**Hand-over note: crop-spraying quadcopter for a rental firm**

I visited a firm that hires spraying equipment to farmers by the day. It wants an agricultural quadcopter drone for small and steep fields where a tractor can't go. We should plan for 300 aircraft a year. Hirers are trained for an hour, land hard, and bring the aircraft back wet and dirty. The firm's own workshop does the repairs.

What they need:

- **Load:** 10.5 L of spray, taken as 10.5 kg.
- **Size class:** 1550 mm between opposite rotor shafts, to match their flight settings and training.
- **Mass:** 14.72 kg ready to fly, with its battery and an empty tank.
- **Flight:** 12 minutes of hover at full load on one battery. Their chargers serve 44.4 V lithium packs.
- **Spraying:** total flow adjustable from 1 to 1.8 L/min. The pump must stop when the tank runs dry.
- **Transport:** it travels standing in a van bay 1400 mm square, under a shelf 450 mm above the floor. Propellers stay on. One person makes it ready without tools.
- **Turnaround:** battery changed without tools, by gloved hands. The tank is filled with the battery in place.
- **Landing:** no damage from a landing that puts three times the full take-off weight on its feet, evenly shared.
- **Environment:** 0 to 40 °C, sun, dust, pesticides and fertiliser. It is rinsed with a garden hose after every hire.
- **Repair:** a damaged arm or motor can be exchanged with hand tools.

The customer has no preference as to how any of this is done. They did say that loose joints and chafed cables are what retire their present machines.

## Design

**What the weight asks of four rotors**

At the brief's limits the aircraft takes off at 14.72 + 10.5 = 25.2 kg. Each rotor holds up 62 N in hover. I want twice that for gusts and braking, so 124 N at one rotor is my load case for arm, hinge and motor.

Propeller diameter decides the power. Four 775 mm discs cover 1.89 m², and holding 247 N on them takes 1.8 kW ideally. At about 58% overall efficiency that is 3.1 kW from the battery. Propellers of 600 mm would need about 4.0 kW, or 800 Wh for 12 minutes. Propellers of 900 mm would save power but nearly fill the van bay. I take 775 mm. Neighbouring shafts are 1096 mm apart, so the tips clear by 321 mm.

At 124 N a rotor needs about 1.9 kW at the shaft, which is 5 N·m at 3600 rpm. A 100 rpm/V outrunner gives 0.095 N·m/A, so that takes 53 A, within an 80 A controller. Hover takes about 2.5 N·m against a rating of 3.3. A smaller motor with a belt would add bearings and a drive exposed to spray, so the propeller bolts straight to the bell.

The pack is 12 cells, 44.4 V and 16 Ah, or 710 Wh. Four motors at their peak draw 212 A. A 150 A slow fuse could blow at that, and the aircraft would fall, so the pack's fuse is 250 A. Each pole has two 8 AWG leads, which 10 s at 106 A warm by less than 10 °C. The arms' thinner leads rely on the pack's protection, which cuts a short circuit within 10 ms.

**Stacking everything under a 450 mm shelf**

The tank hangs at the centre, so the balance hardly shifts as it empties. The battery lies above it. Putting the tank on top would raise the load and block the battery. The filler stands 306 mm behind the centre, clear of the canopy, on a neck whose floor falls towards the tank.

From the floor up: sump at 64 mm, tank top at 295, two centre plates between 319 and 371, pack top at 448, and strap and nose just under 450.

The plates are 2 mm carbon with 48 mm between them. Aluminium 6061-T6 could be laser-cut and anodised, but would weigh 0.3 kg more, and this aircraft is too heavy already. The carbon is milled to shape. A glass veil on its faces and resin on its cut edges keep it from corroding the aluminium that is bolted to it. An arm's 124 N makes 70 N·m at the outer flange of its root. Across the two plates that is about 1.4 kN of push and pull. If one 4 mm dowel took it all, it would press on the plate with 175 MPa, and carbon laid in all directions bears about 300.

**An arm that folds and has no play**

Open, the aircraft covers 1871 mm square, so the arms must fold. Unplugging them would put a connector in the spray at every trip. Each arm swings 110° round the body on an upright pin, all in the same sense. With each propeller tied along its arm, the folded square is 1194 mm. Only the motors' magnets would hold a loose one, and it could stick out or strike its neighbour. So each arm carries a hook-and-loop strap that goes round blade and tube, and in flight lies wound on the tube. The arms are swung halfway first and then home, or a tip would meet the next propeller.

A hinge with a latch would leave pin clearance in the load path, and that is the looseness the customer complains of. I use a union nut instead. A sleeve with an M44 x 2 thread pulls a 45° cone on the knuckle, which seats the knuckle's shoulder on the ends of the fork. The pin then only guides. At the shoulder the moment is 124 N x 466 mm = 58 N·m, and the 45/41.9 mm sleeve sees about 26 MPa. Off its thread the sleeve slides out along the tube and folds with the arm. Disc springs on the pin give drag, so a folded arm stays where it is put.

The arm is a 38/35 mm carbon tube, at 38 MPa where it meets the knuckle. Root and knuckle are turned and then milled from 6061-T6.

The leads pass beside the hinge tongue. A rubber bung on each side of the fold clamps them, with slack laid in waves between, so folding pulls on neither plug nor controller. Sleeving in the fold, not drawn in the model, is to keep them from chafing; that is to be tested by repeated folding.

**Motor and pod in the wet**

The pod is milled, with 1.6 mm walls, and holds the potted controller on its floor. The motor runs on two sealed 15 x 28 x 7 bearings. The lower one takes the thrust and the upper one floats on a wave washer. The bell is closed on top, and its six spokes throw cooling air out of slots under the lid.

The steel magnet ring is pressed on an aluminium rim with 0.08 mm nominal interference. Cooling from 20 °C to 0 °C takes away 11.6 x 10⁻⁶ x 87 x 20 = 0.02 mm, and heat tightens the fit. The loosest H7/s6 pair has 0.036 mm, so 0.016 mm is left in the cold, besides the retaining compound.

**Liquid**

The tank is rotomoulded HDPE, 3 mm thick, with a turned spout and sump welded on by hot gas. Blow moulding would need a heavier tool than 300 a year deserves. Four hangers pass through moulded columns down to two bearers, with rubber below the tank and foam above it. Pump and strainer hang under the bearers.

One nozzle hangs under each rotor, so the downwash carries the spray; a boom would have to fold as well. Each tip passes 0.38 L/min at 2.8 bar, so the required range needs about 1.2 to 3.9 bar, below the 5 bar bypass. An optical switch in the sump sits 11 mm above the outlet and falls dry before it.

**Feet for bad landings**

Each side is one bent 20 x 1.2 mm tube on hollow rubber cushions with 14 mm of stroke. I use the mass I expect to reach, 26.8 kg. Three times that weight puts 197 N on each leg. At the clamp's edge the lever is 177 mm, so bending with the twist gives about 114 MPa, against a yield near 240. About that edge the moment is 197 N x 177 mm = 35 N·m. If the far M5 screw held it alone, 28 mm from the edge, it would pull 1.2 kN, and even A2-50 stainless yields only at 3 kN. Box posts between the plates, over the clamps, keep the plates from being bent singly.

**Shells and battery bay**

Canopy and lower shell are vacuum-formed 1.5 mm ASA, which suits large shells at this volume. The dock and the pack's plug carrier are small and full of wells, so they are moulded in PC-ABS V0 in straight-pull tools. A tapered guide centres the pack before the contacts meet. A strap with a side-release buckle holds it, and a webbing loop lifts it out. A bow handle under the strap would leave only 88 x 27 mm for the fingers, and a large hand is 95 mm broad even bare. The loop lies flat and opens to 110 x 60 mm.

**Assembly and service**

Motors, pods and arms are built first. The arms, board and posts go on the lower plate, and the top plate closes them in. Lower shell, leg clamps, tray and dock follow, then landing frames, tank and hoses, and last canopy, propellers and pack.

To exchange an arm, the workshop slides back the sleeve and takes out the pin with a 5 mm key. Its plug is on the board, so canopy and tray come off too, after the dock's leads are unbolted through a hand hole in the tray. The tie on the inner bung is cut to free the leads. A motor comes off by four screws inside the pod, once the pod's floor is unscrewed. A propeller needs only its four screws.

**Check against the brief**

- Tank, 10.5 L: met up to the roof of the neck, with air above.
- Shaft spacing, 1550 mm: met, 2 x 775.
- Mass, 14.72 kg: **missed**. I estimate 16.3 kg, even with carbon plates. Can the customer accept the 1.6 kg, and over 1 kg more for the larger pack that hover needs?
- Hover, 12 minutes: **missed in practice**. At 26.8 kg the power rises to about 3.4 kW, and 710 Wh lasts 12.5 minutes only if the pack is run flat. Lift in reserve falls from 2.0 to 1.89 times the weight. Landing with a fifth left takes 3.4 kW x 0.2 h / 0.8 = 850 Wh, or 19.1 Ah. Such a pack is 0.8 kg heavier, and lifting that too takes it over 20 Ah and over 1 kg more, and leaves a reserve of about 1.8. Its larger bay is still to be worked out, and must grow in length or breadth, as the shelf leaves no height.
- 44.4 V: met.
- Flow and dry stop: to be tested.
- Van bay, 1400 mm square: met, 1194 mm folded, with the propellers tied along the arms.
- Shelf, 450 mm: met on paper with less than 1 mm to spare. A vacuum-formed canopy can vary by as much, so the 3 mm band on its nose must come down before release, and the strap's height is to be measured.
- Ready without tools: **missed**. Whether a hand-tight sleeve keeps the joint from working at 58 N·m is to be tested, but the fork's ears bear on the shoulder about 14 mm from the axis, and both stay shut only under 58 N·m / 14 mm = 4.1 kN, over 20 N·m at the sleeve and more than a hand gives. The sleeve needs a lever that folds out for the final tightening, as a fixed one would strike hose and leg, and a catch against unscrewing in flight. The lever's hinge, its place at rest and the catch are still to be worked out.
- Battery change: no tools needed, and the loop has room for a large hand. Buckle and loop are to be tested with gloves.
- Filling with the battery in place: met.
- Landing: tube and clamps meet it on paper; the cushions are to be tested.
- Rinsing, chemicals and temperature: seals and ring fit to be tested.
- Sun and dust: the ASA shells and UV-stabilised tank suit the sun, but the PC-ABS of dock and carrier must still be specified in such a grade. Seals and open motors are to be tested in dust.
- Exchange of arm or motor with hand tools: met, but the arm is slow.

One more limit remains. Full thrust takes 5 N·m from motors rated at 3.3, so it is for seconds only.

The model that follows has neither the larger pack with its bay nor the sleeve's lever and catch. Its nose band is still at full height, and its PC-ABS is not yet specified in a grade for the sun. Each of these points holds up its release.

design.py (build123d, millimetres) builds the pieces and their assembly, and ends with product, the parts list, where each made piece names the folder of its shop programs. Its other words: bodies: what moves as one, the first standing still; joins: how the copies of a body hold; joints: a tree, each at 0 in the pose drawn; after: joints that move first; holds_by: the pair that keeps a setting, or hand, or load; stops: copies that meet at the end of a range; cables: drawn only; order: each copy with the way it comes from, and how far; show: about six seconds of the product at work; comes_out: pulls right out; flexes: a piece that bends as the hinge; carries: the load of its use; yearly: how many are made in a year; spec: the ratings, loads, sizes and flows of such a product; turn: leaves its place by turning; drives: what moves each axis; tools: tool points with their payload; balances: it walks, flies, swims or balances. Part 1 of 4:

FILE: design.py
"""Crop-spraying quadcopter: 1550 mm motor diagonal, 10.5 L tank, folding arms. The nose points to -y."""
import functools
import math

from build123d import *


# ---------------------------------------------------------------- layout
REACH = 775  # centre to rotor axis
ARM_ANGLES = (45, 135, 225, 315)
BLADE_ANGLES = (140, 41, 132, 47)
SPINS = (1, -1, 1, -1)  # 1: anticlockwise from above
ARM_Z = 345  # arm axis over the floor
DECK_GAP = 48  # between the centre plates
PLATE_T = 2
LOWER_Z = ARM_Z - DECK_GAP / 2 - PLATE_T  # underside of the lower plate
DECK_Z = ARM_Z + DECK_GAP / 2 + PLATE_T  # upper face of the top plate

# ---------------------------------------------------------------- threads (ISO 261, ISO 228, ISO 273)
PITCH = {3: 0.5, 4: 0.7, 5: 0.8, 6: 1.0, 8: 1.25}
CLEAR = {3: 3.4, 4: 4.5, 5: 5.5, 6: 6.6}
G18_D, G18_PITCH, G18_DRILL = 9.73, 0.907, 8.8  # G1/8
G14_D, G14_PITCH, G14_DRILL = 13.16, 1.337, 11.8  # G1/4
LEAD_IN = 0.5
PIN_PRESS = 0.02  # holes for dowel pins are reamed this much under size

# ---------------------------------------------------------------- canopy and lower shell
SHELL_WALL = 1.5
SHELL_DRAFT = 4
SEAM = 1
SEAM_LAP, SEAM_LAP_T = 8, 1  # the bar of the T-section seal, which laps both shells from inside
# Right half of the plan, from the nose back: x, y and corner radius at the rim, and the same corners at the crown.
RIM = [(89, -231, 16), (127, -195, 30), (147, -192, 16), (186, -155, 30), (201, -108, 45), (186, -74, 45),
       (186, 78, 45), (200, 118, 35), (192, 147, 30), (171, 180, 40), (130, 200, 35)]
CROWN = [(66, -186), (82, -172), (90, -167), (98, -150), (102, -108), (99, -74),
         (99, 78), (103, 118), (101, 140), (96, 160), (84, 174)]
FLANK = (0, 0.035, 0.11, 0.27, 0.49, 0.74, 1)  # share of the way to the crown, at even heights from the skirt up
SKIRT_Z, CROWN_Z = 362, 456
ROOF = [(-240, 410), (-185, 434), (-110, 446), (0, 442), (115, 429), (210, 414)]  # y, z of the roof line
BAND_W, BAND_RISE, BAND_R = 93, 3, 2  # raised band on the nose
BAY_W, BAY_FRONT, BAY_R = 180, -94, 6.5
BAY_SILL_Z = DECK_Z  # the bay drains over the rear wall
ARM_PORT_D = 48
PORT_SEAL_D, PORT_SEAL_U, PORT_SEAL_L = 51, 234, 11  # foam round each arm where it passes the shells
LAMP_AT, LAMP_D = (-100, -5), 8
LAMP_PITCH, LAMP_NUT = 0.75, (10, LAMP_D, 2)
SHELL_FLOOR_Z, SHELL_EDGE_R = 311, 7
SHELL_SCREW_Y, SHELL_SCREW_DZ = 45, 9
SHELL_WASHER = 7, 3.1, 1  # rubber, squeezed by 0.2
SIDE_X = RIM[5][0]
BLOCK_X, BLOCK_W, BLOCK_PAD = 172, 10, 14  # blocks between the plates that both shells are screwed to
BLOCK_END_THREAD, BLOCK_PAD_THREAD = 7, 8  # depths
DROP_X, DROP_Y = 169, 20  # where the leads to pump and sensors leave the body
DROPS = [(DROP_X, DROP_Y), (-DROP_X, DROP_Y)]
GLAND_D, GLAND_PITCH, GLAND_PORT, GLAND_NUT_H = 12, 1.5, 20, 5  # M12 x 1.5
GLAND_SEAL, GLAND_SEAL_DROP = (GLAND_PORT + 1, 16.4, 8), 13.5  # foam round each gland's cap where it passes the shell
WEEP_AT = (0, -165)  # a one-way valve lets condensed water out of the shell

# ---------------------------------------------------------------- propeller, 30.5 x 9.7 in
PROP_D = 775
HUB_L, HUB_W = 84, 24
HUB_T, HUB_BORE = 10, 10
# radius, leading edge, trailing edge, thickness, blade angle, rise
BLADE = [(34, 10, -10, 8, 0, 0), (48, 11, -11, 8, 6, 0), (63, 14, -17, 7.5, 17, 0), (80, 17, -29, 7, 22, 0),
         (100, 19, -40, 6.5, 21, 0), (125, 20, -43, 6, 17.5, 1), (160, 20, -40, 5.5, 14, 2), (205, 19, -34, 4.5, 11, 3),
         (255, 17, -27, 3.8, 9, 4), (305, 14, -21, 3, 7.5, 6), (350, 12, -15, 2.3, 6.5, 8), (PROP_D / 2, 9, -10, 1.6, 6, 10)]
PROP_SCREWS = (-23, -13, 13, 23)
PROP_PLATE_L, PROP_PLATE_W, PROP_PLATE_T = 72, 18, 2

# ---------------------------------------------------------------- landing gear
LEG_D, LEG_BEND_R = 20, 55
LEG_WALL = 1.2
STUB_X, STUB_Y, STUB_Z = 90, 162, 291  # inner end of a stub
LEG_CLAMP_X, LEG_CLAMP_L, LEG_CLAMP_D, LEG_CLAMP_BORE = 110, 36, 26, 20.2
LEG_CLAMP_NECK, LEG_CLAMP_LUG, LEG_CLAMP_SLIT = 12, 22, 2
LEG_CLAMP_SCREWS, LEG_CLAMP_THREAD, LEG_PINCH_Z = (-10, 10), 11, -17
LEG_SCREWS = [(x * (LEG_CLAMP_X + dx), y * STUB_Y) for x in (1, -1) for y in (1, -1) for dx in LEG_CLAMP_SCREWS]
LEG_WINDOW = LEG_CLAMP_L + 3, LEG_CLAMP_NECK + 3, 3.5  # in the lower shell: only the clamp's neck goes through
LEG_BOOT, LEG_BOOT_SLOT, LEG_BOOT_T = (53, 29, 5), (LEG_CLAMP_L - 2, LEG_CLAMP_NECK - 2, 1), 6  # closed-cell foam, bonded over each window and stretched round the neck
LEG_POST = 30, 10, 1.5  # box section over each clamp: it turns the leg's bending into push and pull in the two plates
KNEE_X = 206
SKID_X, SKID_Y = 305, 362  # where the lines of leg and skid meet
PAD_STROKE, PAD_WALL, PAD_W, PAD_L, PAD_Y, PAD_SADDLE = 14, 4.5, 19, 70, 210, 4  # hollow rubber cushions under the skids
PAD_T = PAD_STROKE + 2 * PAD_WALL
SKID_Z = PAD_T + LEG_D / 2
LEG_PATH = [(STUB_X, -STUB_Y, STUB_Z), (KNEE_X, -STUB_Y, STUB_Z), (SKID_X, -SKID_Y, SKID_Z),
            (SKID_X, SKID_Y, SKID_Z), (KNEE_X, STUB_Y, STUB_Z), (STUB_X, STUB_Y, STUB_Z)]

# ---------------------------------------------------------------- tank: 10.5 L up to the roof of the neck, and air above that
TANK_WALL = 3
TANK_W, TANK_L, TANK_R, TANK_EDGE_R = 330, 290, 38, 10
TANK_TOP, TANK_SHOULDER = 295, 203
KEEL_W, KEEL_L, KEEL_R, KEEL_DRAFT, FUNNEL_SLOPE, SUMP_Z = 206, 260, 44, 5, 12, 106
TANK_BLEND, BEADS, BEAD_R, BEAD_DEPTH = 3, (-35, 35), 25, 4
TANK_PARTING = 266
FILLER_Y, FILLER_TOP = 306, 307
NECK_W, NECK_R = 58, 10
NECK_FROM, NECK_TOP, NECK_ROOT, NECK_END = 100, 281, 222, 246  # the neck's floor falls all the way from the filler to the tank
SPOUT_D, SPOUT_PITCH, SPOUT_L = 60, 3, 20  # M60 x 3, welded to the filler
SPOUT_BORE, SPOUT_PILOT_D, SPOUT_PILOT_L = 49, 53, 5
FILLER_WELD, SUMP_WELD = FILLER_TOP - SPOUT_L, SUMP_Z - 4
WELD_BEVEL = 2.5  # spout and sump are welded with hot gas and rod into this groove, and their pilots back the root
# The valves' ports lie so low that a handle swings clear of the tank when its valve is screwed in or out.
SUMP_L, SUMP_BORE, SUMP_FLOOR, SUMP_PORT_Z = 38, 36, -32, -26  # from its weld
SWITCH_PORT_Z = -15  # the level switch stands over the outlet, so that it falls dry before the pump draws air
SUMP_PORTS = [(45, SUMP_PORT_Z), (135, SUMP_PORT_Z), (225, SWITCH_PORT_Z)]  # Rp1/4 for drain valve, shut-off valve and level switch
TAPER_L, TAPER_STAND = 11, 1  # their R1/4 stems seal in the thread, and stand off the wall
VALVE_BORE, VALVE_BALL, VALVE_X, VALVE_L, VALVE_TURN = 8, 14, 19, 54, 90
HANGER_X, HANGER_Y = 134, 74
COLUMN_D, COLUMN_MOUTH, COLUMN_R = 20, 30, 5  # moulded columns that the hangers pass through
COLUMN_WAIST = (TANK_TOP + TANK_SHOULDER) / 2  # the mould's two short, steep pins meet here
CAP_D = 70
CAP_DEPTH, CAP_TOP_T, SEAL_T = 18, 4, 2
VENT_HOLE, VENT_GRIP = 6, 0.3
SQUEEZE = 0.3
SEAL_BORE, SEAL_D = 49, 59.5
CUSHION_D, CUSHION_BORE, CUSHION_T = 50, 32, 8  # they lift the tank well clear of the screw heads on the bearers
BUFFER_D, BUFFER_BORE = 48, 10  # foam between tank and lower plate, 33 long before it is fitted
HANGER_AF, HANGER_THREAD, HANGER_STUD, HANGER_PORT = 8, 11, 20, BUFFER_D - 2  # the foam seals its port in the shell
HANGER_BUSH = COLUMN_D + 1, 8.5, 10  # rubber, in the column's waist
BEARER_Z = TANK_SHOULDER - CUSHION_T  # upper face of the bearers
HANGER_L = LOWER_Z - BEARER_Z
BEARER = [(108, -100, 24), (160, -100, 24), (160, -46, 5), (178, -42, 6), (178, -8, 6), (160, -4, 5), (160, 100, 24), (108, 100, 24)]
BEARER_WINDOWS = [((134, 31), 32, 34), ((134, -17.5), 30, 28)]
PUMP_X, PUMP_Z, FOOT_THREAD = 133, BEARER_Z - PLATE_T - 31, 10
FOOT_X, FOOT_Y = (-16, 16), (-40, 5)  # the pump takes all four holes of the right bearer, the strainer two of the left
PUMP_FEET = [(x, y) for x in FOOT_X for y in FOOT_Y]
PUMP_INLET = -68
STRAINER_HALF, STRAINER_PORT_Z, STRAINER_INLET, METER_L, METER_STUD = 20, -16, 36, 48, 8
TEE_X, TEE_Y, TEE_FOOT, TEE_THREAD, TEE_SCREWS = 170, -25, 12, 8, (-9, 9)
TEE_Z = BEARER_Z - PLATE_T - TEE_FOOT
HOSE_D, SUCTION_D = 8, 12  # polyurethane, outside

# ---------------------------------------------------------------- centre frame
PLATE_HALF, PLATE_CUT = 178, 136
PLATE_NOSE = [(24, -215, 12), (62, -178, 10)]
LOWER_WINDOW = (0, 0), 36, 260
LOWER_BAY = [(40, 132, 15), (84, 132, 15), (106, 100, 15), (106, 48, 10), (152, 48, 15)]  # rear half of the opening on each side
TOP_WINDOWS = [((0, 29), 156, 210), ((0, -130), 40, 22), *[((x, 0), 60, 36) for x in (-126, 126)], *[((x, y), 28, 60) for x in (-104, 104) for y in (-62, 62)]]
LEAD_HOLES, GROMMET_D, GROMMET_BORE = [(62, -118), (132, 52), (-62, -113), (-140, -52), DROPS[1]], 12, 8
WINDOW_R = 22
STANDOFF_AF = 7
DOCK_SCREWS = [(x, y) for x in (-32, 32) for y in (149, 171)]
TRAY_SCREWS = [(-32, -85), (32, -85)]
NOSE_SCREWS = [(-48, -169), (48, -169)]
STANDOFFS = [(x * HANGER_X, y * HANGER_Y) for x in (1, -1) for y in (1, -1)] + NOSE_SCREWS + DOCK_SCREWS + TRAY_SCREWS

# ---------------------------------------------------------------- arm: root, fold and tube (x runs outward from the hinge)
TUBE_D = 38
TUBE_BORE = 35
HINGE_U = 293  # centre to the hinge
FOLD = 110
FORK_D, FORK_GAP, FORK_ROOT, FORK_PLAY, PIN_OFFSET = 41.5, 16, -22, 0.2, 8
EAR_SIDE = math.sqrt(FORK_D ** 2 - FORK_GAP ** 2) / 2 - PIN_OFFSET
# Open, the knuckle's shoulder lies on the ends of the root's ears; at the full fold its corner meets their side.
SHOULDER = round(EAR_SIDE * math.tan(math.radians(FOLD / 2)), 1)
EAR_HOLE, EAR_HOLE_AT = 12, (2, -8)  # lightening hole
# One pin runs through both ears: its head is the upper journal, and its shoulder is screwed down in the lower ear with locking compound
PIN_D, PIN_HEAD_D, PIN_THREAD, PIN_PLAY, PIN_TOP, PIN_SEAT, PIN_END, PIN_RELIEF = 8, 12, 6, 0.04, 15, -10, -17.5, 2
PIN_KEY, PIN_KEY_DEPTH = 5, 4
BUSH_D, BUSH_L, BUSH_PRESS = 10, 10, 0.03
# Disc springs under the pin's head press the tongue on a fibre washer with 2 kN: 6 N m of drag, 12 N at the motor
DISC_SPRINGS, SPRING_SEAT_D, DRAG_WASHER = (16, 8.2, 3.8), 16.5, (20, 10.2, 1)
TONGUE_R, TONGUE_LOW, TONGUE_TOP = 10, DRAG_WASHER[2] - FORK_GAP / 2, FORK_GAP / 2 - FORK_PLAY
SPRING_SEAT = TONGUE_TOP - 4.5
WIRE_SLOT, WIRE_Y = (20, 11), -8  # the leads pass beside the tongue, and an XT60 goes through
LEAD_ROW = [(4, -4.25), (4, 0.75), (2.5, 5)]  # diameter and height of minus, plus and signal, which lie one over the other
# A rubber bung on each side of the fold shuts the bore, and a cable tie squeezes its neck onto the leads
BUNG_GRIP, BUNG_NECK, BUNG_NECK_L, BUNG_WALL = 0.8, (17, 8.5), 9, 3
ROOT_BUNG_L, BUNG_FLANGE_D, BUNG_FLANGE_T, KNUCKLE_BUNG_L, BUNG_NOSE = 9, 41, 2, 7, 2
TIE_W, TIE_T, TIE_GRIP = 3.6, 1.2, 0.6
# Between the bungs the leads lie in waves with 55 mm to spare, of which the full fold takes 24. Like waves in the tube let the pod be drawn off
SLACK_R, SLACK_Y, SLACK_RAMP, SLACK_X = 13, 14, 4, (-76, 330)
# The sleeve is a union nut: its cone draws the knuckle onto the ears. Off its short thread it slides out along the tube.
LOCK_D, LOCK_PITCH, LOCK_FROM, LOCK_RELIEF = 44, 2, -30, 3  # M44 x 2, greased
COLLAR_END = 22  # the 45 degree cone begins here
SLEEVE_FROM, SLEEVE_TO, SLEEVE_D, SLEEVE_BAND = -38, 27, 45, 48
SLEEVE_BORE, SLEEVE_SKIRT, SLEEVE_TAIL, SLEEVE_TRAVEL = 41.9, 44.6, TUBE_D + 0.3, 56
LAND_D, GROOVE_X, GROOVE_W, GROOVE_D, CORD = SLEEVE_SKIRT - 0.2, -36.6, 2.1, 42, 1.5  # O-ring 42 x 1.5: it seals the thread and brakes the sleeve
ROOT_NECK = 40.5
ROOT_D, ROOT_W, ROOT_WAIST, ROOT_BORE, ROOT_BORE_TO = 56, 42, 39.5, 36.5, -12
ROOT_FLANGES, ROOT_FLANGE_W, ROOT_SCREW_Y = (-128, -82), 8, 10
ROOT_END, ROOT_FACE = ROOT_FLANGES[0] - ROOT_FLANGE_W / 2, ROOT_FLANGES[1] + ROOT_FLANGE_W / 2
ROOT_SCREWS = [(x, y) for x in ROOT_FLANGES for y in (-ROOT_SCREW_Y, ROOT_SCREW_Y)]
DOWEL_D, DOWEL_L, DOWEL_HOLE = 4, 8, 4.1
TUBE_FROM, TUBE_TO = 24, REACH - 45 - HINGE_U
SPIGOT_D, SPIGOT_END = TUBE_BORE - 0.15, 68
SPIGOT_BORES = [(38, 32), (COLLAR_END, 29.5)]  # floor and diameter; the thicker wall takes the tube's screw
TUBE_SCREW_X, TUBE_SCREW_D = 32, 4  # it clocks the tube, and lies flush so that the sleeve passes
CLIP_L, CLIP_DROP = 12, 28.5  # hose clips under the tube
CLIP_X = (SLEEVE_TO + SLEEVE_TRAVEL + CLIP_L / 2, 329)  # the first is the sleeve's outer stop
PROP_TIE, PROP_TIE_X = (46, TUBE_D, 20), 362  # a strap wound on the tube; unwound, it ties the propeller along the arm for transport

# ---------------------------------------------------------------- motor pod (x runs outward from the rotor axis, z from the arm axis)
POD_D = 90
POD_H, POD_WALL, POD_TOP_T = 48, 1.6, 3
BOSS_X, BOSS_W, BOSS_R = -47, 48, 9
SOCKET_D, SOCKET_NECK, SOCKET_STEP, SOCKET_END = 44, 41.5, -78, -93
SOCKET_BORE, SOCKET_FLOOR, SOCKET_THROAT = TUBE_D + 0.1, TUBE_TO + HINGE_U - REACH, 28
SLIT_W, SLIT_END, LOCATOR_X = 1.5, -66, -57
FLOOR_SCREW_R, LOBE_R, LOBE_BLEND = 41, 3.5, 8.5
FLOOR_SCREWS, FLOOR_THREAD = (45, 135, 225, 315), 8
VENT_D, VENT_R, VENTS = 16, 32, 4
CLAMP_W, CLAMP_D, CLAMP_EAR, CLAMP_EAR_H, CLAMP_SCREW_Y, CLAMP_GAP = 14, 46.5, 28.5, 8.5, 24.8, 1.5
CLAMP_SEAT_D = 6
CLAMP_X = SOCKET_STEP - CLAMP_W / 2 - 0.2
FLOOR_T, FLOOR_PILOT_D, FLOOR_PILOT_H, FLOOR_BOSS_D, FLOOR_BOSS_H = 1.5, 74.8, 1, 20, 10
DRAIN_D, DRAIN_R = 5, 30.5  # water out, cooling air in
ESC_L, ESC_W, ESC_SCREW_Y = 58, 34, 22
STEM_THREAD, STEM_PITCH, STEM_STUD, STEM_NUT_AF, STEM_NUT_H = 12, 1, 21, 18, 6  # drop tube, M12 x 1
STEM_HEAD_D, STEM_HEAD_L, STEM_FLAT, STEM_D, STEM_L, STEM_BORE, STEM_TIP = 22, 20, 8, 14, 101, 8, 9  # the flat is the 15 mm seal face of a G1/8 port
STEM_TOP = -POD_H / 2
STEM_PORT = -STEM_STUD - STEM_HEAD_L / 2
STEM_BORE_END, PORT_THREAD_L, PORT_DRILL_L = STEM_PORT + 6, 11, 13

# ---------------------------------------------------------------- motor, 8120 outrunner (z from the pod's top)
MOTOR_D, MOTOR_H = 90, 42
BASE_D, BASE_PILOT_D, BASE_PILOT_H, BASE_BORE = 55, 32, 2, 25.5  # cooling air comes in round it, under the magnet ring
MOTOR_SCREW_R, MOTOR_SCREWS, MOTOR_THREAD = 20, (45, 135, 225, 315), 9
PHASE_R = 34  # where the phase leads rise to the winding
STATOR_D, STATOR_BORE, STATOR_Z, STATOR_H, STATOR_YOKE, SLOTS, TOOTH_W = 81, 46, 9, 20, 51, 36, 2.1
KEY_D, KEY_L, KEY_R, KEY_HOLE = 3, 10, 25, 2.99
CORE_D, CORE_R, CORE_DEPTH, CORE_ANGLES = 6.5, 18.5, 23, [angle + side for angle in MOTOR_SCREWS for side in (-30, 30)]  # lightening holes in the stator's seat
RING_BORE, RING_Z, RING_TOP, MAGNETS, MAGNET_T = 87, 5, 37.5, 42, 2.6
BEARING_BORE, BEARING_D, BEARING_W, BEARING_RING = 15, 28, 7, 19.2  # 6902, sealed, C3
BEARING_SEAT, BEARING_SLIDE, JOURNAL_D = BEARING_D - 0.01, BEARING_D + 0.02, BEARING_BORE + 0.005  # M6, G7 and k5
WAVE_WASHER = 27.5, 22, 0.8  # the lower bearing takes the thrust; the upper one floats on this
BEARING_Z = (-BASE_PILOT_H, STATOR_Z + STATOR_H - BEARING_W)
BELL_LIP, BELL_DISC, BELL_BOSS_D = 1.5, 8, 18.5
RIM_Z, RIM_BORE, RING_PRESS = 29.5, 83, 0.08  # the ring is pressed onto the bell's unbroken rim, H7/s6 with retaining compound; heat tightens the fit
VANES, VANE_W, VANE_R, VANE_CORNER_R = 6, 8, 8.5, 5.5  # the spokes fan the air out under a closed top
OUTLET_D, OUTLET_W, OUTLET_R = 50, 3.5, 57  # it leaves by a sawn slot between each two spokes, over the ring's edge: the saw, and how far out its centre stays
SHAFT_HEAD_D, SHAFT_HEAD_T, SHAFT_PILOT_L, SHAFT_PRESS = 18, 2, 8, 0.04
SHAFT_END, SHAFT_BORE, SHAFT_BORE_L = BEARING_Z[0] + 0.2, 7.5, 31
RETAINER_D, RETAINER_T, RETAINER_THREAD = 18, 1.6, 13  # ISO 7093, M6
GLUE_PLAY = 0.06
MOTOR_Z = POD_H / 2

# ---------------------------------------------------------------- battery bay
TRAY_W, TRAY_FRONT = 178, -93
TRAY_T, TRAY_R, TRAY_REAR = 0.8, 1, 195.5  # its floor runs on to the canopy's sill
TRAY_TOP = [(-89, 446), (-60, 446), (0, 442), (115, 429), (185, 418), (190, 415), (193, 406), (TRAY_REAR, 394)]  # y, z of the side walls' upper edge
TRAY_FLOOR, TRAY_TAB = DECK_Z + TRAY_T, TRAY_W / 2 - 4.5
BAY_SEAL_T, BAY_SEAL_W, BAY_SEAL_END, SILL_SEAL, SILL_SEAL_Y = 1.4, 8, 197, 5, 198.3  # sponge rubber between tray and canopy, squeezed by 28%
MAT_T = 4  # closed-cell foam under the pack
HATCH_AT, HATCH_D, HATCH_LIP, HATCH_T = (0, 45), 100, 4, 1.5  # a hand hole in the floor over the main terminals, shut by a rubber plug
MAT_WELL_D, MAT_GUTTER = HATCH_D + 2 * HATCH_LIP + 4, 10  # the plug lies in a well of the mat, which drains to the rear
PACK_W, PACK_FRONT, PACK_REAR = 174, -86, 112
PACK_H = 72  # two stacks of six cells, 190 x 76 x 65, with fuse and monitor between them
TOE_X, TOE_W, TOE_PLAY, PACK_RAMP = 66, 20, 1.5, 12  # ribs in front and a ramp behind bring the pack within the guide's reach
PACK_Z = TRAY_FLOOR + MAT_T
PACK_TOP = PACK_Z + PACK_H
# The small radii at the feet of their ribs and bosses are left out of dock and plug carrier
MOULD_WALL, RIB_T, DRAFT, MOULD_PLAY = 2.2, 1.4, 0.7, 0.4
# The handle is a webbing loop beside the sockets, so that it draws them while the pack's nose still rests. Its two screws are HANDLE_L apart
HANDLE_Y, HANDLE_W, HANDLE_L, HANDLE_RUN, HANDLE_H, HANDLE_SEAT = 138, 20, 96, 160, 12, 6
CARRIER_REAR = 182
CARRIER_Z, CARRIER_TOP, LEDGE_REAR = 398, PACK_TOP - 35, 127  # the carrier is screwed to inserts in a ledge of the pack's case, clear of the cells
LEAD_WAY_W, LEAD_WAY_H = 17, 11  # from the pack to each of its sockets
CARRIER_SCREWS = [(x, 120.5) for x in (-75, -HANDLE_L / 2, HANDLE_L / 2, 75)]
PLUG_X, PLUG_Y, PLUG_L, PLUG_W, POLE_X, POLE_D = 61, 160, 44, 22, 8, 7
POLE_L, SOCKET_FLANGE = 9.5, 2
DATA_PINS, DATA_PIN_D, DATA_PIN_L = [(x, y) for x in (-17, 17) for y in (-4, 4)], 1.5, 6  # CAN bus of the pack's monitor
GUIDE_D, GUIDE_H, GUIDE_TIP, GUIDE_TAPER, GUIDE_PLAY = 12, 16, 5, 8, 1  # it centres the pack before the contacts meet
DOCK_FRONT, DOCK_REAR, DOCK_TOP, DOCK_SEAT = 129, 183, CARRIER_Z - 0.5, 18
DOCK_GASKET_T = 1
DOCK_Z = TRAY_FLOOR + DOCK_GASKET_T - 0.2
DOCK_FOOT, DOCK_WELL_D = 2.8, 8.8
LEAD_SLOT, LINER_L = (36, 16), 5  # under each plug; a spigot of the dock lines it
STRAP_W, STRAP_T = 50, 1.5
STRAP_SCREWS, STRAP_END = [(x, 424) for x in (-14, 14)], 408  # x, z on the tray's front wall
BUCKLE_W, BUCKLE_T = 58, 9
BUCKLE_SPLIT, BUCKLE_TOP, BUCKLE_BACK, BUCKLE_SLOT = 24, 37, 3, 8  # from the dock's foot
BUCKLE_SCREWS = [(x, 8) for x in (-15, 15)]  # x, z on the dock's rear wall

# ---------------------------------------------------------------- distribution board and avionics
BOARD_HALF, BOARD_CUT, BOARD_T, BOARD_POST = 55, 35, 2, 10
BOARD_Z = LOWER_Z + PLATE_T + BOARD_POST
BOARD_HOLE_D = 3.2
BOARD_HOLES = [(x, y) for x in (-25, 25) for y in (-48, 48)]
ARM_SOCKET_U, XT60_W, XT60_H, XT60_POLE, XT60_PIN = 48, 16, 8.4, 3.6, 2.5
TERMINALS, TERMINAL_W, TERMINAL_H, TERMINAL_THREAD = [(14, 30), (-14, 30)], 16, 12, 8
TERMINAL_HOLE, TERMINAL_PINS = 1.45, [(2.54 * (i - 2.5), 2.54 * (j - 2.5)) for i in range(6) for j in range(6)]  # the terminal maker's grid
LUG_T, LUG_W, LUG_D, LUG_L, BOOT_WALL, BOOT_STRETCH = 2, TERMINAL_W, 9, 26, 1.5, 1.06
SIGNAL_SOCKETS = [(47, 19), (-47, 19), (-47, -19), (47, -19)]
CONTROL_SOCKET, PUMP_SOCKET, RADIO_SOCKET, HUB_SOCKET = (0, -45), (48, 0), (34, 13), (34, 1)
PILOT_AT, PILOT_SIZE, PILOT_PAD = (0, -130), (72, 54, 18), 3
GNSS_AT, GNSS_D, GNSS_H = (0, -189), 48, 14
RADIO_AT, HUB_AT, MODULE_SIZE = (132, 0), (-132, 0), (44, 60, 15)
PORT_W, CONTROL_W, PORT_H, PORT_DEPTH, PORT_Z, PLUG_GRIP = 8.25, 13.25, 4.4, 5, 8, 0.02  # 1.25 mm pitch: four poles, and eight to the board
# x, y, the way that each socket faces, and its width
PILOT_PORTS = [(36, 12, 0, CONTROL_W), (36, -12, 0, PORT_W), *[(-36, y, 180, PORT_W) for y in (17, 0, -17)]]
RADIO_PORTS = [(0, -30, 270, PORT_W), (0, 30, 90, PORT_W)]
HUB_PORTS = [*[(x, -30, 270, PORT_W) for x in (8, -8)], *[(x, 30, 90, PORT_W) for x in (13, 0, -13)]]
GNSS_PORTS = [(-GNSS_D / 2, 0, 180, PORT_W)]
# The radio's two aerials hang under the nose and the tail, with the tank between them, and lean square to each other
AERIAL_X, AERIAL_Y, AERIAL_TURNS = 70, (-205, 185), (180, 0)
AERIAL_D, AERIAL_BASE, AERIAL_L, AERIAL_LEAN = 10, 22, 115, 45
SMA_D, SMA_PITCH, SMA_AF, SMA_GRIP = 6.35, 0.706, 8, 5  # SMA, 1/4-36 UNS
SMA_HOLE, SMA_STUD, SMA_NUT_H, SMA_TAIL, SMA_PLUG_L, COAX_D = 6.5, 11, 2, 13, 18, 2.5  # on RG316
SMA_WASHER, SMA_WASHER_FITTED = (10, 6.4, 1), 0.8  # rubber, under the nut
RADIO_JACK_X, RADIO_JACK_L = 14, 8

# ---------------------------------------------------------------- turned outlines: place along the axis, diameter
ROOT_OUTSIDE = [(ROOT_END, ROOT_D - 1), (ROOT_END + LEAD_IN, ROOT_D), (ROOT_FACE - LEAD_IN, ROOT_D), (ROOT_FACE, ROOT_D - 1), (ROOT_FACE, LAND_D), (LOCK_FROM - LOCK_RELIEF - LEAD_IN, LAND_D),
                (LOCK_FROM - LOCK_RELIEF, LOCK_D), (FORK_ROOT - 1.25, LOCK_D), (FORK_ROOT, FORK_D), (SHOULDER - LEAD_IN, FORK_D), (SHOULDER, FORK_D - 1)]
ROOT_GROOVES = {"waist between the flanges": (ROOT_END + ROOT_FLANGE_W, ROOT_FACE - ROOT_FLANGE_W, ROOT_WAIST), "neck": (ROOT_FACE, SLEEVE_FROM, ROOT_NECK),
                "O-ring groove": (GROOVE_X, GROOVE_X + GROOVE_W, GROOVE_D), "thread relief": (LOCK_FROM - LOCK_RELIEF, LOCK_FROM, LOCK_D - 2.8)}
CONE = {d: (COLLAR_END + (FORK_D - d) / 2, d) for d in (SLEEVE_BORE, FORK_D, SLEEVE_TAIL, TUBE_D)}
KNUCKLE_OUTSIDE = [(SHOULDER, FORK_D), CONE[FORK_D], CONE[TUBE_D], (TUBE_FROM, TUBE_D), (TUBE_FROM, SPIGOT_D), (SPIGOT_END - LEAD_IN, SPIGOT_D), (SPIGOT_END, SPIGOT_D - 1)]
SPIGOT_MOUTH = [(SPIGOT_END - LEAD_IN, SPIGOT_BORES[0][1]), (SPIGOT_END, SPIGOT_BORES[0][1] + 2 * LEAD_IN)]
BUNG_SEAT, BUNG_SEAT_D = SPIGOT_BORES[0]
ROOT_BUNG_OUTSIDE = [(-BUNG_FLANGE_T, BUNG_FLANGE_D), (0, BUNG_FLANGE_D), (0, ROOT_BORE + BUNG_GRIP), (ROOT_BUNG_L - 1, ROOT_BORE + BUNG_GRIP), (ROOT_BUNG_L, ROOT_BORE - 1)]
KNUCKLE_BUNG_OUTSIDE = [(0, BUNG_SEAT_D - 1.5), (BUNG_NOSE, BUNG_SEAT_D + BUNG_GRIP), (KNUCKLE_BUNG_L, BUNG_SEAT_D + BUNG_GRIP)]
SLEEVE_OUTSIDE = [(SLEEVE_FROM, SLEEVE_BAND - 0.8), (SLEEVE_FROM + 0.4, SLEEVE_BAND), (FORK_ROOT + LOCK_RELIEF + 1, SLEEVE_BAND), (FORK_ROOT + LOCK_RELIEF + 4, SLEEVE_D),
                  (TUBE_FROM, SLEEVE_D), (SLEEVE_TO, SLEEVE_D - 3)]
SLEEVE_INSIDE = [(SLEEVE_FROM, SLEEVE_SKIRT + 0.8), (SLEEVE_FROM + 1, SLEEVE_SKIRT), (LOCK_FROM - 1, SLEEVE_SKIRT), (LOCK_FROM - 1, LOCK_D), (FORK_ROOT + LOCK_RELIEF, LOCK_D),
                 (FORK_ROOT + LOCK_RELIEF, SLEEVE_BORE), CONE[SLEEVE_BORE], CONE[SLEEVE_TAIL], (SLEEVE_TO - LEAD_IN, SLEEVE_TAIL), (SLEEVE_TO, SLEEVE_TAIL + 1)]
PIN_NECK = SPRING_SEAT + DISC_SPRINGS[2]  # underside of the head
PIN_OUTSIDE = [(PIN_END, PIN_THREAD - 1.4), (PIN_END + 0.7, PIN_THREAD), (PIN_SEAT, PIN_THREAD), (PIN_SEAT, PIN_D - PIN_PLAY - 0.6), (PIN_SEAT + 0.3, PIN_D - PIN_PLAY), (PIN_NECK, PIN_D - PIN_PLAY),
               (PIN_NECK, PIN_HEAD_D - PIN_PLAY - 0.6), (PIN_NECK + 0.3, PIN_HEAD_D - PIN_PLAY), (PIN_TOP - LEAD_IN, PIN_HEAD_D - PIN_PLAY), (PIN_TOP, PIN_HEAD_D - PIN_PLAY - 1)]
PIN_GROOVE = PIN_SEAT - PIN_RELIEF, PIN_SEAT, PIN_THREAD - 1.4
BASE_OUTSIDE = [(-BASE_PILOT_H, BASE_PILOT_D - 1.05), (LEAD_IN - BASE_PILOT_H, BASE_PILOT_D - 0.05), (0, BASE_PILOT_D - 0.05), (0, BASE_D), (STATOR_Z, BASE_D), (STATOR_Z, STATOR_BORE - GLUE_PLAY),
                (STATOR_Z + STATOR_H - LEAD_IN, STATOR_BORE - GLUE_PLAY), (STATOR_Z + STATOR_H, STATOR_BORE - GLUE_PLAY - 1)]
WAVE_Z = BEARING_Z[1] - WAVE_WASHER[2]
BASE_INSIDE = [(BEARING_Z[0], BEARING_D + 1), (BEARING_Z[0] + LEAD_IN, BEARING_SEAT), (BEARING_Z[0] + BEARING_W, BEARING_SEAT), (BEARING_Z[0] + BEARING_W, BASE_BORE),
               (WAVE_Z, BASE_BORE), (WAVE_Z, BEARING_SLIDE), (BEARING_Z[1] + BEARING_W - LEAD_IN, BEARING_SLIDE), (BEARING_Z[1] + BEARING_W, BEARING_D + 1)]
BELL_Z = BEARING_Z[1] + BEARING_W
BELL_OUTSIDE = [(BELL_Z, BELL_BOSS_D), (RIM_Z, BELL_BOSS_D), (RIM_Z, RING_BORE + RING_PRESS - 1), (RIM_Z + LEAD_IN, RING_BORE + RING_PRESS),
                (RING_TOP, RING_BORE + RING_PRESS), (RING_TOP, MOTOR_D), (MOTOR_H - LEAD_IN, MOTOR_D), (MOTOR_H, MOTOR_D - 1)]
BELL_INSIDE = [(BELL_Z, BEARING_BORE), (MOTOR_H - SHAFT_HEAD_T - 0.6, BEARING_BORE), (MOTOR_H - SHAFT_HEAD_T, BEARING_BORE + 1.2),
               (MOTOR_H - SHAFT_HEAD_T, SHAFT_HEAD_D + 0.2), (MOTOR_H, SHAFT_HEAD_D + 0.2)]
SHAFT_OUTSIDE = [(SHAFT_END, BEARING_BORE - 1), (SHAFT_END + LEAD_IN, JOURNAL_D), (BELL_Z + 0.2, JOURNAL_D), (BELL_Z + 0.7, BEARING_BORE + SHAFT_PRESS),
                 (MOTOR_H - SHAFT_HEAD_T, BEARING_BORE + SHAFT_PRESS), (MOTOR_H - SHAFT_HEAD_T, SHAFT_HEAD_D), (MOTOR_H - 0.1, SHAFT_HEAD_D), (MOTOR_H - 0.1, HUB_BORE - 0.05),
                 (MOTOR_H + SHAFT_PILOT_L - LEAD_IN, HUB_BORE - 0.05), (MOTOR_H + SHAFT_PILOT_L, HUB_BORE - 1.05)]
SPACER_L, SPACER_BORE = BEARING_Z[1] - BEARING_Z[0] - BEARING_W, BEARING_BORE + 0.2
SPACER_COLLAR = 7, 9, BASE_BORE - 0.7  # it keeps the spacer in the middle until the shaft comes
SPACER_OUTSIDE = [(0, BELL_BOSS_D - 0.6), (0.3, BELL_BOSS_D), (SPACER_COLLAR[0], BELL_BOSS_D), SPACER_COLLAR[::2], SPACER_COLLAR[1:], (SPACER_COLLAR[1], BELL_BOSS_D),
                  (SPACER_L - 0.3, BELL_BOSS_D), (SPACER_L, BELL_BOSS_D - 0.6)]
SPACER_INSIDE = [(0, SPACER_BORE + 1), (LEAD_IN, SPACER_BORE), (SPACER_L - LEAD_IN, SPACER_BORE), (SPACER_L, SPACER_BORE + 1)]
FLOOR_OUTSIDE = [(-FLOOR_T - FLOOR_BOSS_H, FLOOR_BOSS_D - 1), (LEAD_IN - FLOOR_T - FLOOR_BOSS_H, FLOOR_BOSS_D), (-FLOOR_T, FLOOR_BOSS_D), (-FLOOR_T, POD_D - 1),
                 (LEAD_IN - FLOOR_T, POD_D), (0, POD_D), (0, FLOOR_PILOT_D), (FLOOR_PILOT_H - 0.3, FLOOR_PILOT_D), (FLOOR_PILOT_H, FLOOR_PILOT_D - 0.6)]
STEM_OUTSIDE = [(-STEM_L, G14_D - 2), (1 - STEM_L, G14_D), (STEM_TIP + 3 - STEM_L, G14_D), (STEM_TIP + 3 - STEM_L, STEM_D), (-STEM_STUD - STEM_HEAD_L - 3, STEM_D),
                (-STEM_STUD - STEM_HEAD_L, STEM_HEAD_D), (-STEM_STUD - LEAD_IN, STEM_HEAD_D), (-STEM_STUD, STEM_HEAD_D - 1), (-STEM_STUD, STEM_THREAD), (-0.8, STEM_THREAD), (0, STEM_THREAD - 1.6)]
STEM_GROOVES = [(STEM_TIP - STEM_L, STEM_TIP + 3 - STEM_L, G14_D - 2), (-STEM_STUD, 2 - STEM_STUD, STEM_THREAD - 1.6)]
SPOUT_OUTSIDE = [(-SPOUT_PILOT_L, SPOUT_PILOT_D), (0, SPOUT_PILOT_D), (0, SPOUT_D - 2 * WELD_BEVEL), (WELD_BEVEL, SPOUT_D), (SPOUT_L - 1.5, SPOUT_D), (SPOUT_L, SPOUT_D - 3)]
CAP_OUTSIDE = [(-CAP_DEPTH, CAP_D - 1), (LEAD_IN - CAP_DEPTH, CAP_D), (CAP_TOP_T - 2, CAP_D), (CAP_TOP_T, CAP_D - 4)]
SUMP_OUTSIDE = [(-SUMP_L, SPOUT_D - 6), (3 - SUMP_L, SPOUT_D), (-WELD_BEVEL, SPOUT_D), (0, SPOUT_D - 2 * WELD_BEVEL), (0, SPOUT_PILOT_D), (SPOUT_PILOT_L, SPOUT_PILOT_D)]
SUMP_INSIDE = [(SUMP_FLOOR, SUMP_BORE), (-SPOUT_PILOT_L, SUMP_BORE), (SPOUT_PILOT_L, SPOUT_BORE)]


# ================================================================ helpers
def corners(x, y):
    return [(x, y), (-x, y), (-x, -y), (x, -y)]


def polar(radius, angle):
    return radius * math.cos(math.radians(angle)), radius * math.sin(math.radians(angle))


def both_sides(half):
    return list(half) + [(-p[0], *p[1:]) for p in reversed(half)]


def rounded_wire(points, z=0):
    """A closed outline through (x, y, corner radius)."""
    turns = []
    for before, here, after in zip([points[-1], *points], points, [*points[1:], points[0]]):
        corner = Vector(*here[:2], z)
        back, on = ((Vector(*p[:2], z) - corner).normalized() for p in (before, after))
        half = math.radians(back.get_angle(on)) / 2
        reach, rise = here[2] / math.tan(half), here[2] / math.sin(half) - here[2]
        turns.append((corner + back * reach, corner + (back + on).normalized() * rise, corner + on * reach))
    edges = []
    for turn, following in zip(turns, [*turns[1:], turns[0]]):
        edges += [Edge.make_three_point_arc(*turn), Edge.make_line(turn[2], following[0])]
    return Wire(edges)


UP, DOWN = (Align.CENTER, Align.CENTER, Align.MIN), (Align.CENTER, Align.CENTER, Align.MAX)


def half_section(outside, inside=None, axis="Z"):
    """Half the section of a turned piece, from its outlines."""
    points = list(outside) + (list(reversed(inside)) if inside else [(outside[-1][0], 0), (outside[0][0], 0)])
    return Face(Wire.make_polygon([(d / 2, 0, at) if axis == "Z" else (at, d / 2, 0) for at, d in points]))


def turn(outside, inside=None, axis="Z", mode=Mode.ADD):
    revolve(half_section(outside, inside, axis), Axis.Z if axis == "Z" else Axis.X, mode=mode)


def recess(start, end, d, axis="Z"):
    """A groove in the outside, down to d."""
    turn([(start, d + 40), (end, d + 40)], [(start, d), (end, d)], axis, Mode.SUBTRACT)


def hole(d, depth):
    Cylinder(d / 2, depth, align=DOWN, mode=Mode.SUBTRACT)


def blind_thread(d, depth):
    """A tapped hole with the tap drill three pitches deeper."""
    hole(d, depth)
    hole(d - PITCH[d], depth + 3 * PITCH[d])


def facing(point, way):
    """A place whose z points along way."""
    return Plane(origin=point, z_dir=way).location


def block(x0, x1, y0, y1, z0, z1, radius=0, mode=Mode.ADD):
    with BuildSketch(Plane.XY.offset(z0)) as outline:
        with Locations(((x0 + x1) / 2, (y0 + y1) / 2)):
            RectangleRounded(x1 - x0, y1 - y0, radius) if radius else Rectangle(x1 - x0, y1 - y0)
    extrude(outline.sketch, amount=z1 - z0, mode=mode)


def on_wall(form, point, way):
    """Where a ray from inside leaves the form; z is the wall's normal."""
    hit, normal = max(form.find_intersection_points(Axis(point, way)), key=lambda found: found[0].dot(Vector(way)))
    return facing(hit, normal)


def on_arms(points):
    """Points given from the hinge of one arm, at all four arms."""
    return [tuple(Vector(HINGE_U + x, y).rotate(Axis.Z, angle))[:2] for angle in ARM_ANGLES for x, y in points]


# ================================================================ skin
def plan(share, inset=0.0):
    """The canopy's corners part of the way from rim to crown, moved in by a wall that follows the flank's slope."""
    rim, crown = both_sides(RIM), both_sides(CROWN)
    points = [Vector(*a[:2]) + (Vector(*b) - Vector(*a[:2])) * share[0] for a, b in zip(rim, crown)]
    out = []
    for k, point in enumerate(points):
        come, go = (point - points[k - 1]).normalized(), (points[(k + 1) % len(points)] - point).normalized()
        inward = Vector(0, 0, 1).cross(come + go).normalized()
        slope = (Vector(*crown[k]) - Vector(*rim[k][:2])).dot(inward) * share[1]
        moved = point + inward * (inset * math.hypot(1, slope) / math.cos(math.radians(come.get_angle(go)) / 2))
        out.append((moved.X, moved.Y, rim[k][2] * (1 - 0.5 * share[0]) - math.copysign(inset, come.cross(go).Z)))
    return out


def drafted(z):
    """How far both shells have leaned in at a height."""
    return abs(z - ARM_Z) * math.tan(math.radians(SHELL_DRAFT))


def above_roof(drop, width):
    """All that lies over the roof line, lowered by drop."""
    with BuildPart() as sky:
        with BuildSketch(Plane.YZ):
            with BuildLine():
                line = Spline(*[(y, z - drop) for y, z in ROOF])
                Polyline(line @ 1, (ROOF[-1][0], CROWN_Z + 20), (ROOF[0][0], CROWN_Z + 20), line @ 0)
            make_face()
        extrude(amount=width / 2, both=True)
    return sky.part


@functools.cache
def canopy_form(inset, trim=0):
    """The canopy as a solid: its outside, or with inset the tool that it is formed over, which runs on past the rim by trim."""
    step = (CROWN_Z - SKIRT_Z) / (len(FLANK) - 1)
    rates = [0] + [(after - before) / (2 * step) for before, after in zip(FLANK, FLANK[2:])] + [(FLANK[-1] - FLANK[-2]) / step]
    levels = [Face(rounded_wire(plan(level, inset + drafted(SKIRT_Z) * (1 - level[0])), SKIRT_Z + k * step)) for k, level in enumerate(zip(FLANK, rates))]
    with BuildPart() as flanks:
        loft([Face(rounded_wire(plan((0, 0), inset - drafted(ARM_Z - trim)), ARM_Z - trim)), levels[0]], ruled=True)
        loft(levels)
    with BuildPart() as band:
        block(inset - BAND_W / 2, BAND_W / 2 - inset, ROOF[0][0] + 1, BAY_FRONT + 10, DECK_Z, CROWN_Z)
        add(above_roof(inset - BAND_RISE, 500), mode=Mode.SUBTRACT)
        fillet([e for e in band.edges().filter_by(GeomType.BSPLINE) if e.length > BAND_W], BAND_R - inset)
    with BuildPart() as form:
        add(flanks.part)
        add(above_roof(inset, 500) - band.part, mode=Mode.SUBTRACT)
    return form.part


def arm_ports():
    with BuildPart() as ports:
        for angle in ARM_ANGLES:
            with BuildSketch(Plane(origin=(*polar(200, angle), ARM_Z), z_dir=(*polar(1, angle), 0))):
                Circle(ARM_PORT_D / 2)
            extrude(amount=60)
    return ports.part


def shell_screws(level):
    """The screws of the canopy (1) or of the lower shell (-1), square to the drafted wall."""
    lean, dz = math.radians(SHELL_DRAFT), SHELL_SCREW_DZ
    return [facing((math.copysign(SIDE_X - drafted(ARM_Z + dz), x), y, ARM_Z + level * dz), (x * math.cos(lean), 0, level * math.sin(lean)))
            for x, y in corners(1, SHELL_SCREW_Y)]


def lamp_place():
    return on_wall(canopy_form(0), (*LAMP_AT, DECK_Z), (0, 0, 1))


def make_canopy():
    with BuildPart() as canopy:
        add(canopy_form(0))
        add(canopy_form(SHELL_WALL), mode=Mode.SUBTRACT)
        with BuildSketch(Plane.XY.offset(BAY_SILL_Z)):
            with Locations((0, BAY_FRONT + 200)):
                RectangleRounded(BAY_W, 400, BAY_R)
        extrude(amount=CROWN_Z - BAY_SILL_Z, mode=Mode.SUBTRACT)
        add(arm_ports(), mode=Mode.SUBTRACT)
        with Locations(*[place * Pos(0, 0, 1) for place in shell_screws(1)]):
            hole(CLEAR[3], 5)
        with Locations(lamp_place() * Pos(0, 0, 1)):
            hole(LAMP_D, 5)
    return canopy.part


@functools.cache
def shell_form(inset, trim=0):
    """The lower shell as a solid, or the tool that it is formed over."""
    with BuildPart() as form:
        loft([Face(rounded_wire(plan((0, 0), inset + math.copysign(drafted(z), ARM_Z - z)), z)) for z in (SHELL_FLOOR_Z + inset, ARM_Z - SEAM + trim)], ruled=True)
        fillet(form.faces().sort_by(Axis.Z)[0].edges(), SHELL_EDGE_R - inset)
    return form.part


def make_lower_shell():
    with BuildPart() as shell:
        add(shell_form(0))
        add(shell_form(SHELL_WALL), mode=Mode.SUBTRACT)
        add(arm_ports(), mode=Mode.SUBTRACT)
        with Locations(*[place * Pos(0, 0, 1) for place in shell_screws(-1)]):
            hole(CLEAR[3], 5)
        with BuildSketch(Plane.XY.offset(SHELL_FLOOR_Z)):
            with Locations(*corners(LEG_CLAMP_X, STUB_Y)):
                RectangleRounded(*LEG_WINDOW)
            with Locations(*corners(HANGER_X, HANGER_Y)):
                Circle(HANGER_PORT / 2)
            with Locations(*DROPS):
                Circle(GLAND_PORT / 2)
            with Locations(*[(AERIAL_X, y) for y in AERIAL_Y]):
                Circle(SMA_HOLE / 2)
            with Locations(WEEP_AT):
                Circle(VENT_HOLE / 2)
        extrude(amount=3 * SHELL_WALL, both=True, mode=Mode.SUBTRACT)
    return shell.part

@functools.cache
def seam_seals():
    """The T-section strip between the shells, cut into lengths between the arm ports; z = 0 is the middle of the seam."""
    outside, wall, inside = (Face(rounded_wire(plan((0, 0), inset))) for inset in (0.1, SHELL_WALL, SHELL_WALL + SEAM_LAP_T))
    with BuildPart() as strip:
        extrude(wall - inside, amount=SEAM_LAP / 2, both=True)
        with Locations(*corners(SIDE_X, SHELL_SCREW_Y)):
            Box(BLOCK_W, BLOCK_W + 1, SEAM_LAP, mode=Mode.SUBTRACT)
        extrude(outside - wall, amount=(SEAM + 0.2) / 2, both=True)
        add(arm_ports().moved(Pos(0, 0, -ARM_Z)), mode=Mode.SUBTRACT)
    return strip.solids()


def make_nose_seal():
    return seam_seals().sort_by(Axis.Y)[0]


def make_tail_seal():
    return seam_seals().sort_by(Axis.Y)[-1]


def make_side_seal():
    return seam_seals().sort_by(Axis.X)[-1]


def aerofoil(radius, lead, trail, thick, angle, rise, hand):
    """One blade section; it grows from an ellipse at the hub into a cambered foil."""
    foil = min((radius - BLADE[0][0]) / (BLADE[4][0] - BLADE[0][0]), 1)
    chord, points = (lead - trail) / math.cos(math.radians(angle)), []
    for k in range(16):
        along = (1 - math.cos(k * math.pi / 8)) / 2
        high = thick / 2 * math.sin(k * math.pi / 8) * (1 + foil * 0.7 * (1 - 2 * along)) + foil * 0.14 * chord * along * (1 - along)
        y = lead - along * (lead - trail)
        points.append((radius, hand * y, HUB_T / 2 + rise + y * math.tan(math.radians(angle)) + high))
    return Face(Wire([Edge.make_spline(points, periodic=True, parameters=list(range(17)))]))


def propeller(hand):
    with BuildPart() as blade:
        loft([aerofoil(*row, hand) for row in BLADE])
    with BuildPart() as prop:
        with BuildSketch():
            RectangleRounded(HUB_L, HUB_W, 5)
        extrude(amount=HUB_T)
        with PolarLocations(0, 2):
            add(blade.part)
        with Locations((0, 0, HUB_T)):
            hole(HUB_BORE, HUB_T)
        with Locations(*[(x, 0, HUB_T) for x in PROP_SCREWS]):
            hole(CLEAR[4], HUB_T)
    return prop.part


def make_propeller_ccw():
    return propeller(1)


def make_propeller_cw():
    return propeller(-1)


def make_landing_frame():
    with BuildPart() as frame:
        with BuildLine() as path:
            FilletPolyline(*LEG_PATH, radius=LEG_BEND_R)
        with BuildSketch(Plane(origin=LEG_PATH[0], z_dir=(1, 0, 0))):
            Circle(LEG_D / 2)
            Circle(LEG_D / 2 - LEG_WALL, mode=Mode.SUBTRACT)
        sweep(path=path.wire())
    return frame.part


def at_height(part, z):
    return [e for e in part.edges() if abs(e.bounding_box().min.Z - z) < 0.01 and abs(e.bounding_box().max.Z - z) < 0.01]


def meeting(part, one, other):
    """The edges of a part along which two of its solids meet."""
    skins = one.shell(), other.shell()
    return [e for e in part.edges() if all(skin.distance_to(e @ t) < 0.01 for skin in skins for t in (0.3, 0.7))]


@functools.cache
def tank_form(inset, overrun=0):
    """The tank as a solid: its outside, or with inset the room for the liquid. Its two stubs run on by overrun."""
    lean, slope = math.radians(KEEL_DRAFT), math.radians(FUNNEL_SLOPE)
    with BuildPart() as neck:
        with BuildSketch(Plane.YZ):
            Polygon((NECK_FROM, NECK_ROOT + inset), (FILLER_Y, NECK_END + inset), (FILLER_Y, NECK_TOP - inset), (NECK_FROM, NECK_TOP - inset), align=None)
        extrude(amount=NECK_W / 2 - inset, both=True)
        fillet([e for e in neck.edges() if e.length > 2 * NECK_W], NECK_R - inset)
    with BuildPart() as filler:
        with Locations((0, FILLER_Y, NECK_ROOT)):
            Cylinder(SPOUT_D / 2 - inset, FILLER_WELD + overrun - NECK_ROOT, align=UP)
        split(bisect_by=Plane((0, FILLER_Y, NECK_END + inset), z_dir=(0, NECK_ROOT - NECK_END, FILLER_Y - NECK_FROM)))
        fillet(filler.faces().sort_by(Axis.Z)[0].edges(), NECK_R - inset)
    with BuildPart() as keel:
        with BuildSketch(Plane.XY.offset(TANK_SHOULDER + TANK_EDGE_R)):
            RectangleRounded(KEEL_W, KEEL_L, KEEL_R)
            offset(amount=-inset / math.cos(lean))
        extrude(amount=SUMP_Z - TANK_SHOULDER - 3 * TANK_EDGE_R, taper=KEEL_DRAFT)
        funnel = [(r, SUMP_Z + (r - SPOUT_D / 2) * math.tan(slope) + inset / math.cos(slope)) for r in (SPOUT_D / 3, KEEL_L)]
        with BuildSketch(Plane.XZ):
            Polygon((0, funnel[0][1]), *funnel, (KEEL_L, TANK_TOP), (0, TANK_TOP), align=None)
        revolve(axis=Axis.Z, mode=Mode.INTERSECT)
        fillet(keel.faces().filter_by(GeomType.CONE).sort_by(SortBy.AREA)[-1].outer_wire().edges(), 2 * TANK_EDGE_R - inset)
        with Locations((0, 0, SUMP_WELD - overrun)):
            Cylinder(SPOUT_D / 2 - inset, TANK_SHOULDER - SUMP_WELD, align=UP)
        fillet([e for e in keel.edges().filter_by(GeomType.CIRCLE) if abs(e.radius - SPOUT_D / 2 + inset) < 0.01 and e.center().Z > SUMP_Z - 1], TANK_BLEND + inset)
    with BuildPart() as column:
        with BuildSketch(Plane.XZ) as section:
            mouth, flare = COLUMN_MOUTH / 2 + inset, COLUMN_MOUTH / 2 + COLUMN_R + 1
            low, high = TANK_SHOULDER + inset, TANK_TOP - inset
            Polygon((0, low - 1), (flare, low - 1), (flare, low), (mouth, low), (COLUMN_D / 2 + inset, COLUMN_WAIST), (mouth, high), (flare, high), (flare, high + 1), (0, high + 1), align=None)
            fillet([v for v in section.vertices() if abs(v.X - mouth) < 0.01], COLUMN_R - inset)
        revolve(axis=Axis.Z)
    with BuildPart() as body:
        with BuildSketch(Plane.XY.offset(TANK_SHOULDER + inset)):
            RectangleRounded(TANK_W - 2 * inset, TANK_L - 2 * inset, TANK_R - inset)
        extrude(amount=TANK_TOP - TANK_SHOULDER - 2 * inset)
        fillet(at_height(body, TANK_TOP - inset) + at_height(body, TANK_SHOULDER + inset), TANK_EDGE_R - inset)
    with BuildPart() as tank:
        add(body.part)
        for limb in (keel, neck):
            add(limb.part)
            fillet(meeting(tank.part, body.part, limb.part), TANK_BLEND + inset)
        add(filler.part)
        with Locations(*corners(HANGER_X, HANGER_Y)):
            add(column.part, mode=Mode.SUBTRACT)
        with Locations(*[(0, y, TANK_TOP + BEAD_R - BEAD_DEPTH) for y in BEADS]):  # beads stiffen the flat top
            Cylinder(BEAD_R + inset, TANK_W, rotation=(0, 90, 0), mode=Mode.SUBTRACT)
    return tank.part


def make_tank():
    with BuildPart() as tank:
        add(tank_form(0))
        add(tank_form(TANK_WALL), mode=Mode.SUBTRACT)
    return tank.part


# ================================================================ centre frame
def window_radius(width, length):
    return min(WINDOW_R, min(width, length) / 2 - 0.5)


def window(at, width, length):
    with Locations(at):
        RectangleRounded(width, length, window_radius(width, length), mode=Mode.SUBTRACT)


def holes(d, points):
    with Locations(*points):
        Circle(d / 2, mode=Mode.SUBTRACT)


def centre_plate(nose):
    """What both centre plates share."""
    with BuildSketch() as plate:
        octagon = [(PLATE_CUT, -PLATE_HALF, 10), (PLATE_HALF, -PLATE_CUT, 10), (PLATE_HALF, PLATE_CUT, 10), (PLATE_CUT, PLATE_HALF, 10)]
        add(Face(rounded_wire(both_sides(nose + octagon))))
        holes(CLEAR[4], on_arms(ROOT_SCREWS) + STANDOFFS)
        holes(CLEAR[3], corners(BLOCK_X, SHELL_SCREW_Y))
        holes(DOWEL_HOLE, on_arms([(x, 0) for x in ROOT_FLANGES]))
        holes(CLEAR[5], LEG_SCREWS)
    return plate.sketch


def make_lower_plate():
    with BuildPart() as plate:
        with BuildSketch():
            add(centre_plate([]))
            window(*LOWER_WINDOW)
            with PolarLocations(0, 2):
                add(Face(rounded_wire([(x, -y, r) for x, y, r in LOWER_BAY] + LOWER_BAY[::-1])), mode=Mode.SUBTRACT)
            holes(GLAND_D + 0.2, DROPS)
            holes(CLEAR[3], BOARD_HOLES)
        extrude(amount=PLATE_T)
    return plate.part


BAY_SLOTS = [((x, PLUG_Y), *LEAD_SLOT) for x in (PLUG_X, -PLUG_X)]


def make_top_plate():
    with BuildPart() as plate:
        with BuildSketch():
            add(centre_plate(PLATE_NOSE))
            for opening in TOP_WINDOWS + BAY_SLOTS:
                window(*opening)
            holes(GROMMET_D, LEAD_HOLES)
        extrude(amount=PLATE_T)
    return plate.part


def block_outline():
    """The shell block from the side: its two pads lean with the shells' draft."""
    tip, lean = SIDE_X - BLOCK_X - SHELL_WALL - 0.05, math.tan(math.radians(SHELL_DRAFT))
    half = [(-BLOCK_W / 2, -DECK_GAP / 2), (BLOCK_W / 2, -DECK_GAP / 2), (tip - BLOCK_PAD * lean, -BLOCK_PAD)]
    return half + [(tip, 0)] + [(x, -z) for x, z in reversed(half)]


def block_threads():
    return [Pos(-BLOCK_X, -SHELL_SCREW_Y, -ARM_Z) * shell_screws(level)[0] * Pos(0, 0, -SHELL_WALL) for level in (1, -1)]


def make_shell_block():
    with BuildPart() as piece:
        with BuildSketch(Plane.XZ):
            Polygon(*block_outline(), align=None)
        extrude(amount=BLOCK_W / 2, both=True)
        with Locations(*[facing((0, 0, side * DECK_GAP / 2), (0, 0, side)) for side in (1, -1)]):
            blind_thread(3, BLOCK_END_THREAD)
        with Locations(*block_threads()):
            blind_thread(3, BLOCK_PAD_THREAD)
    return piece.part
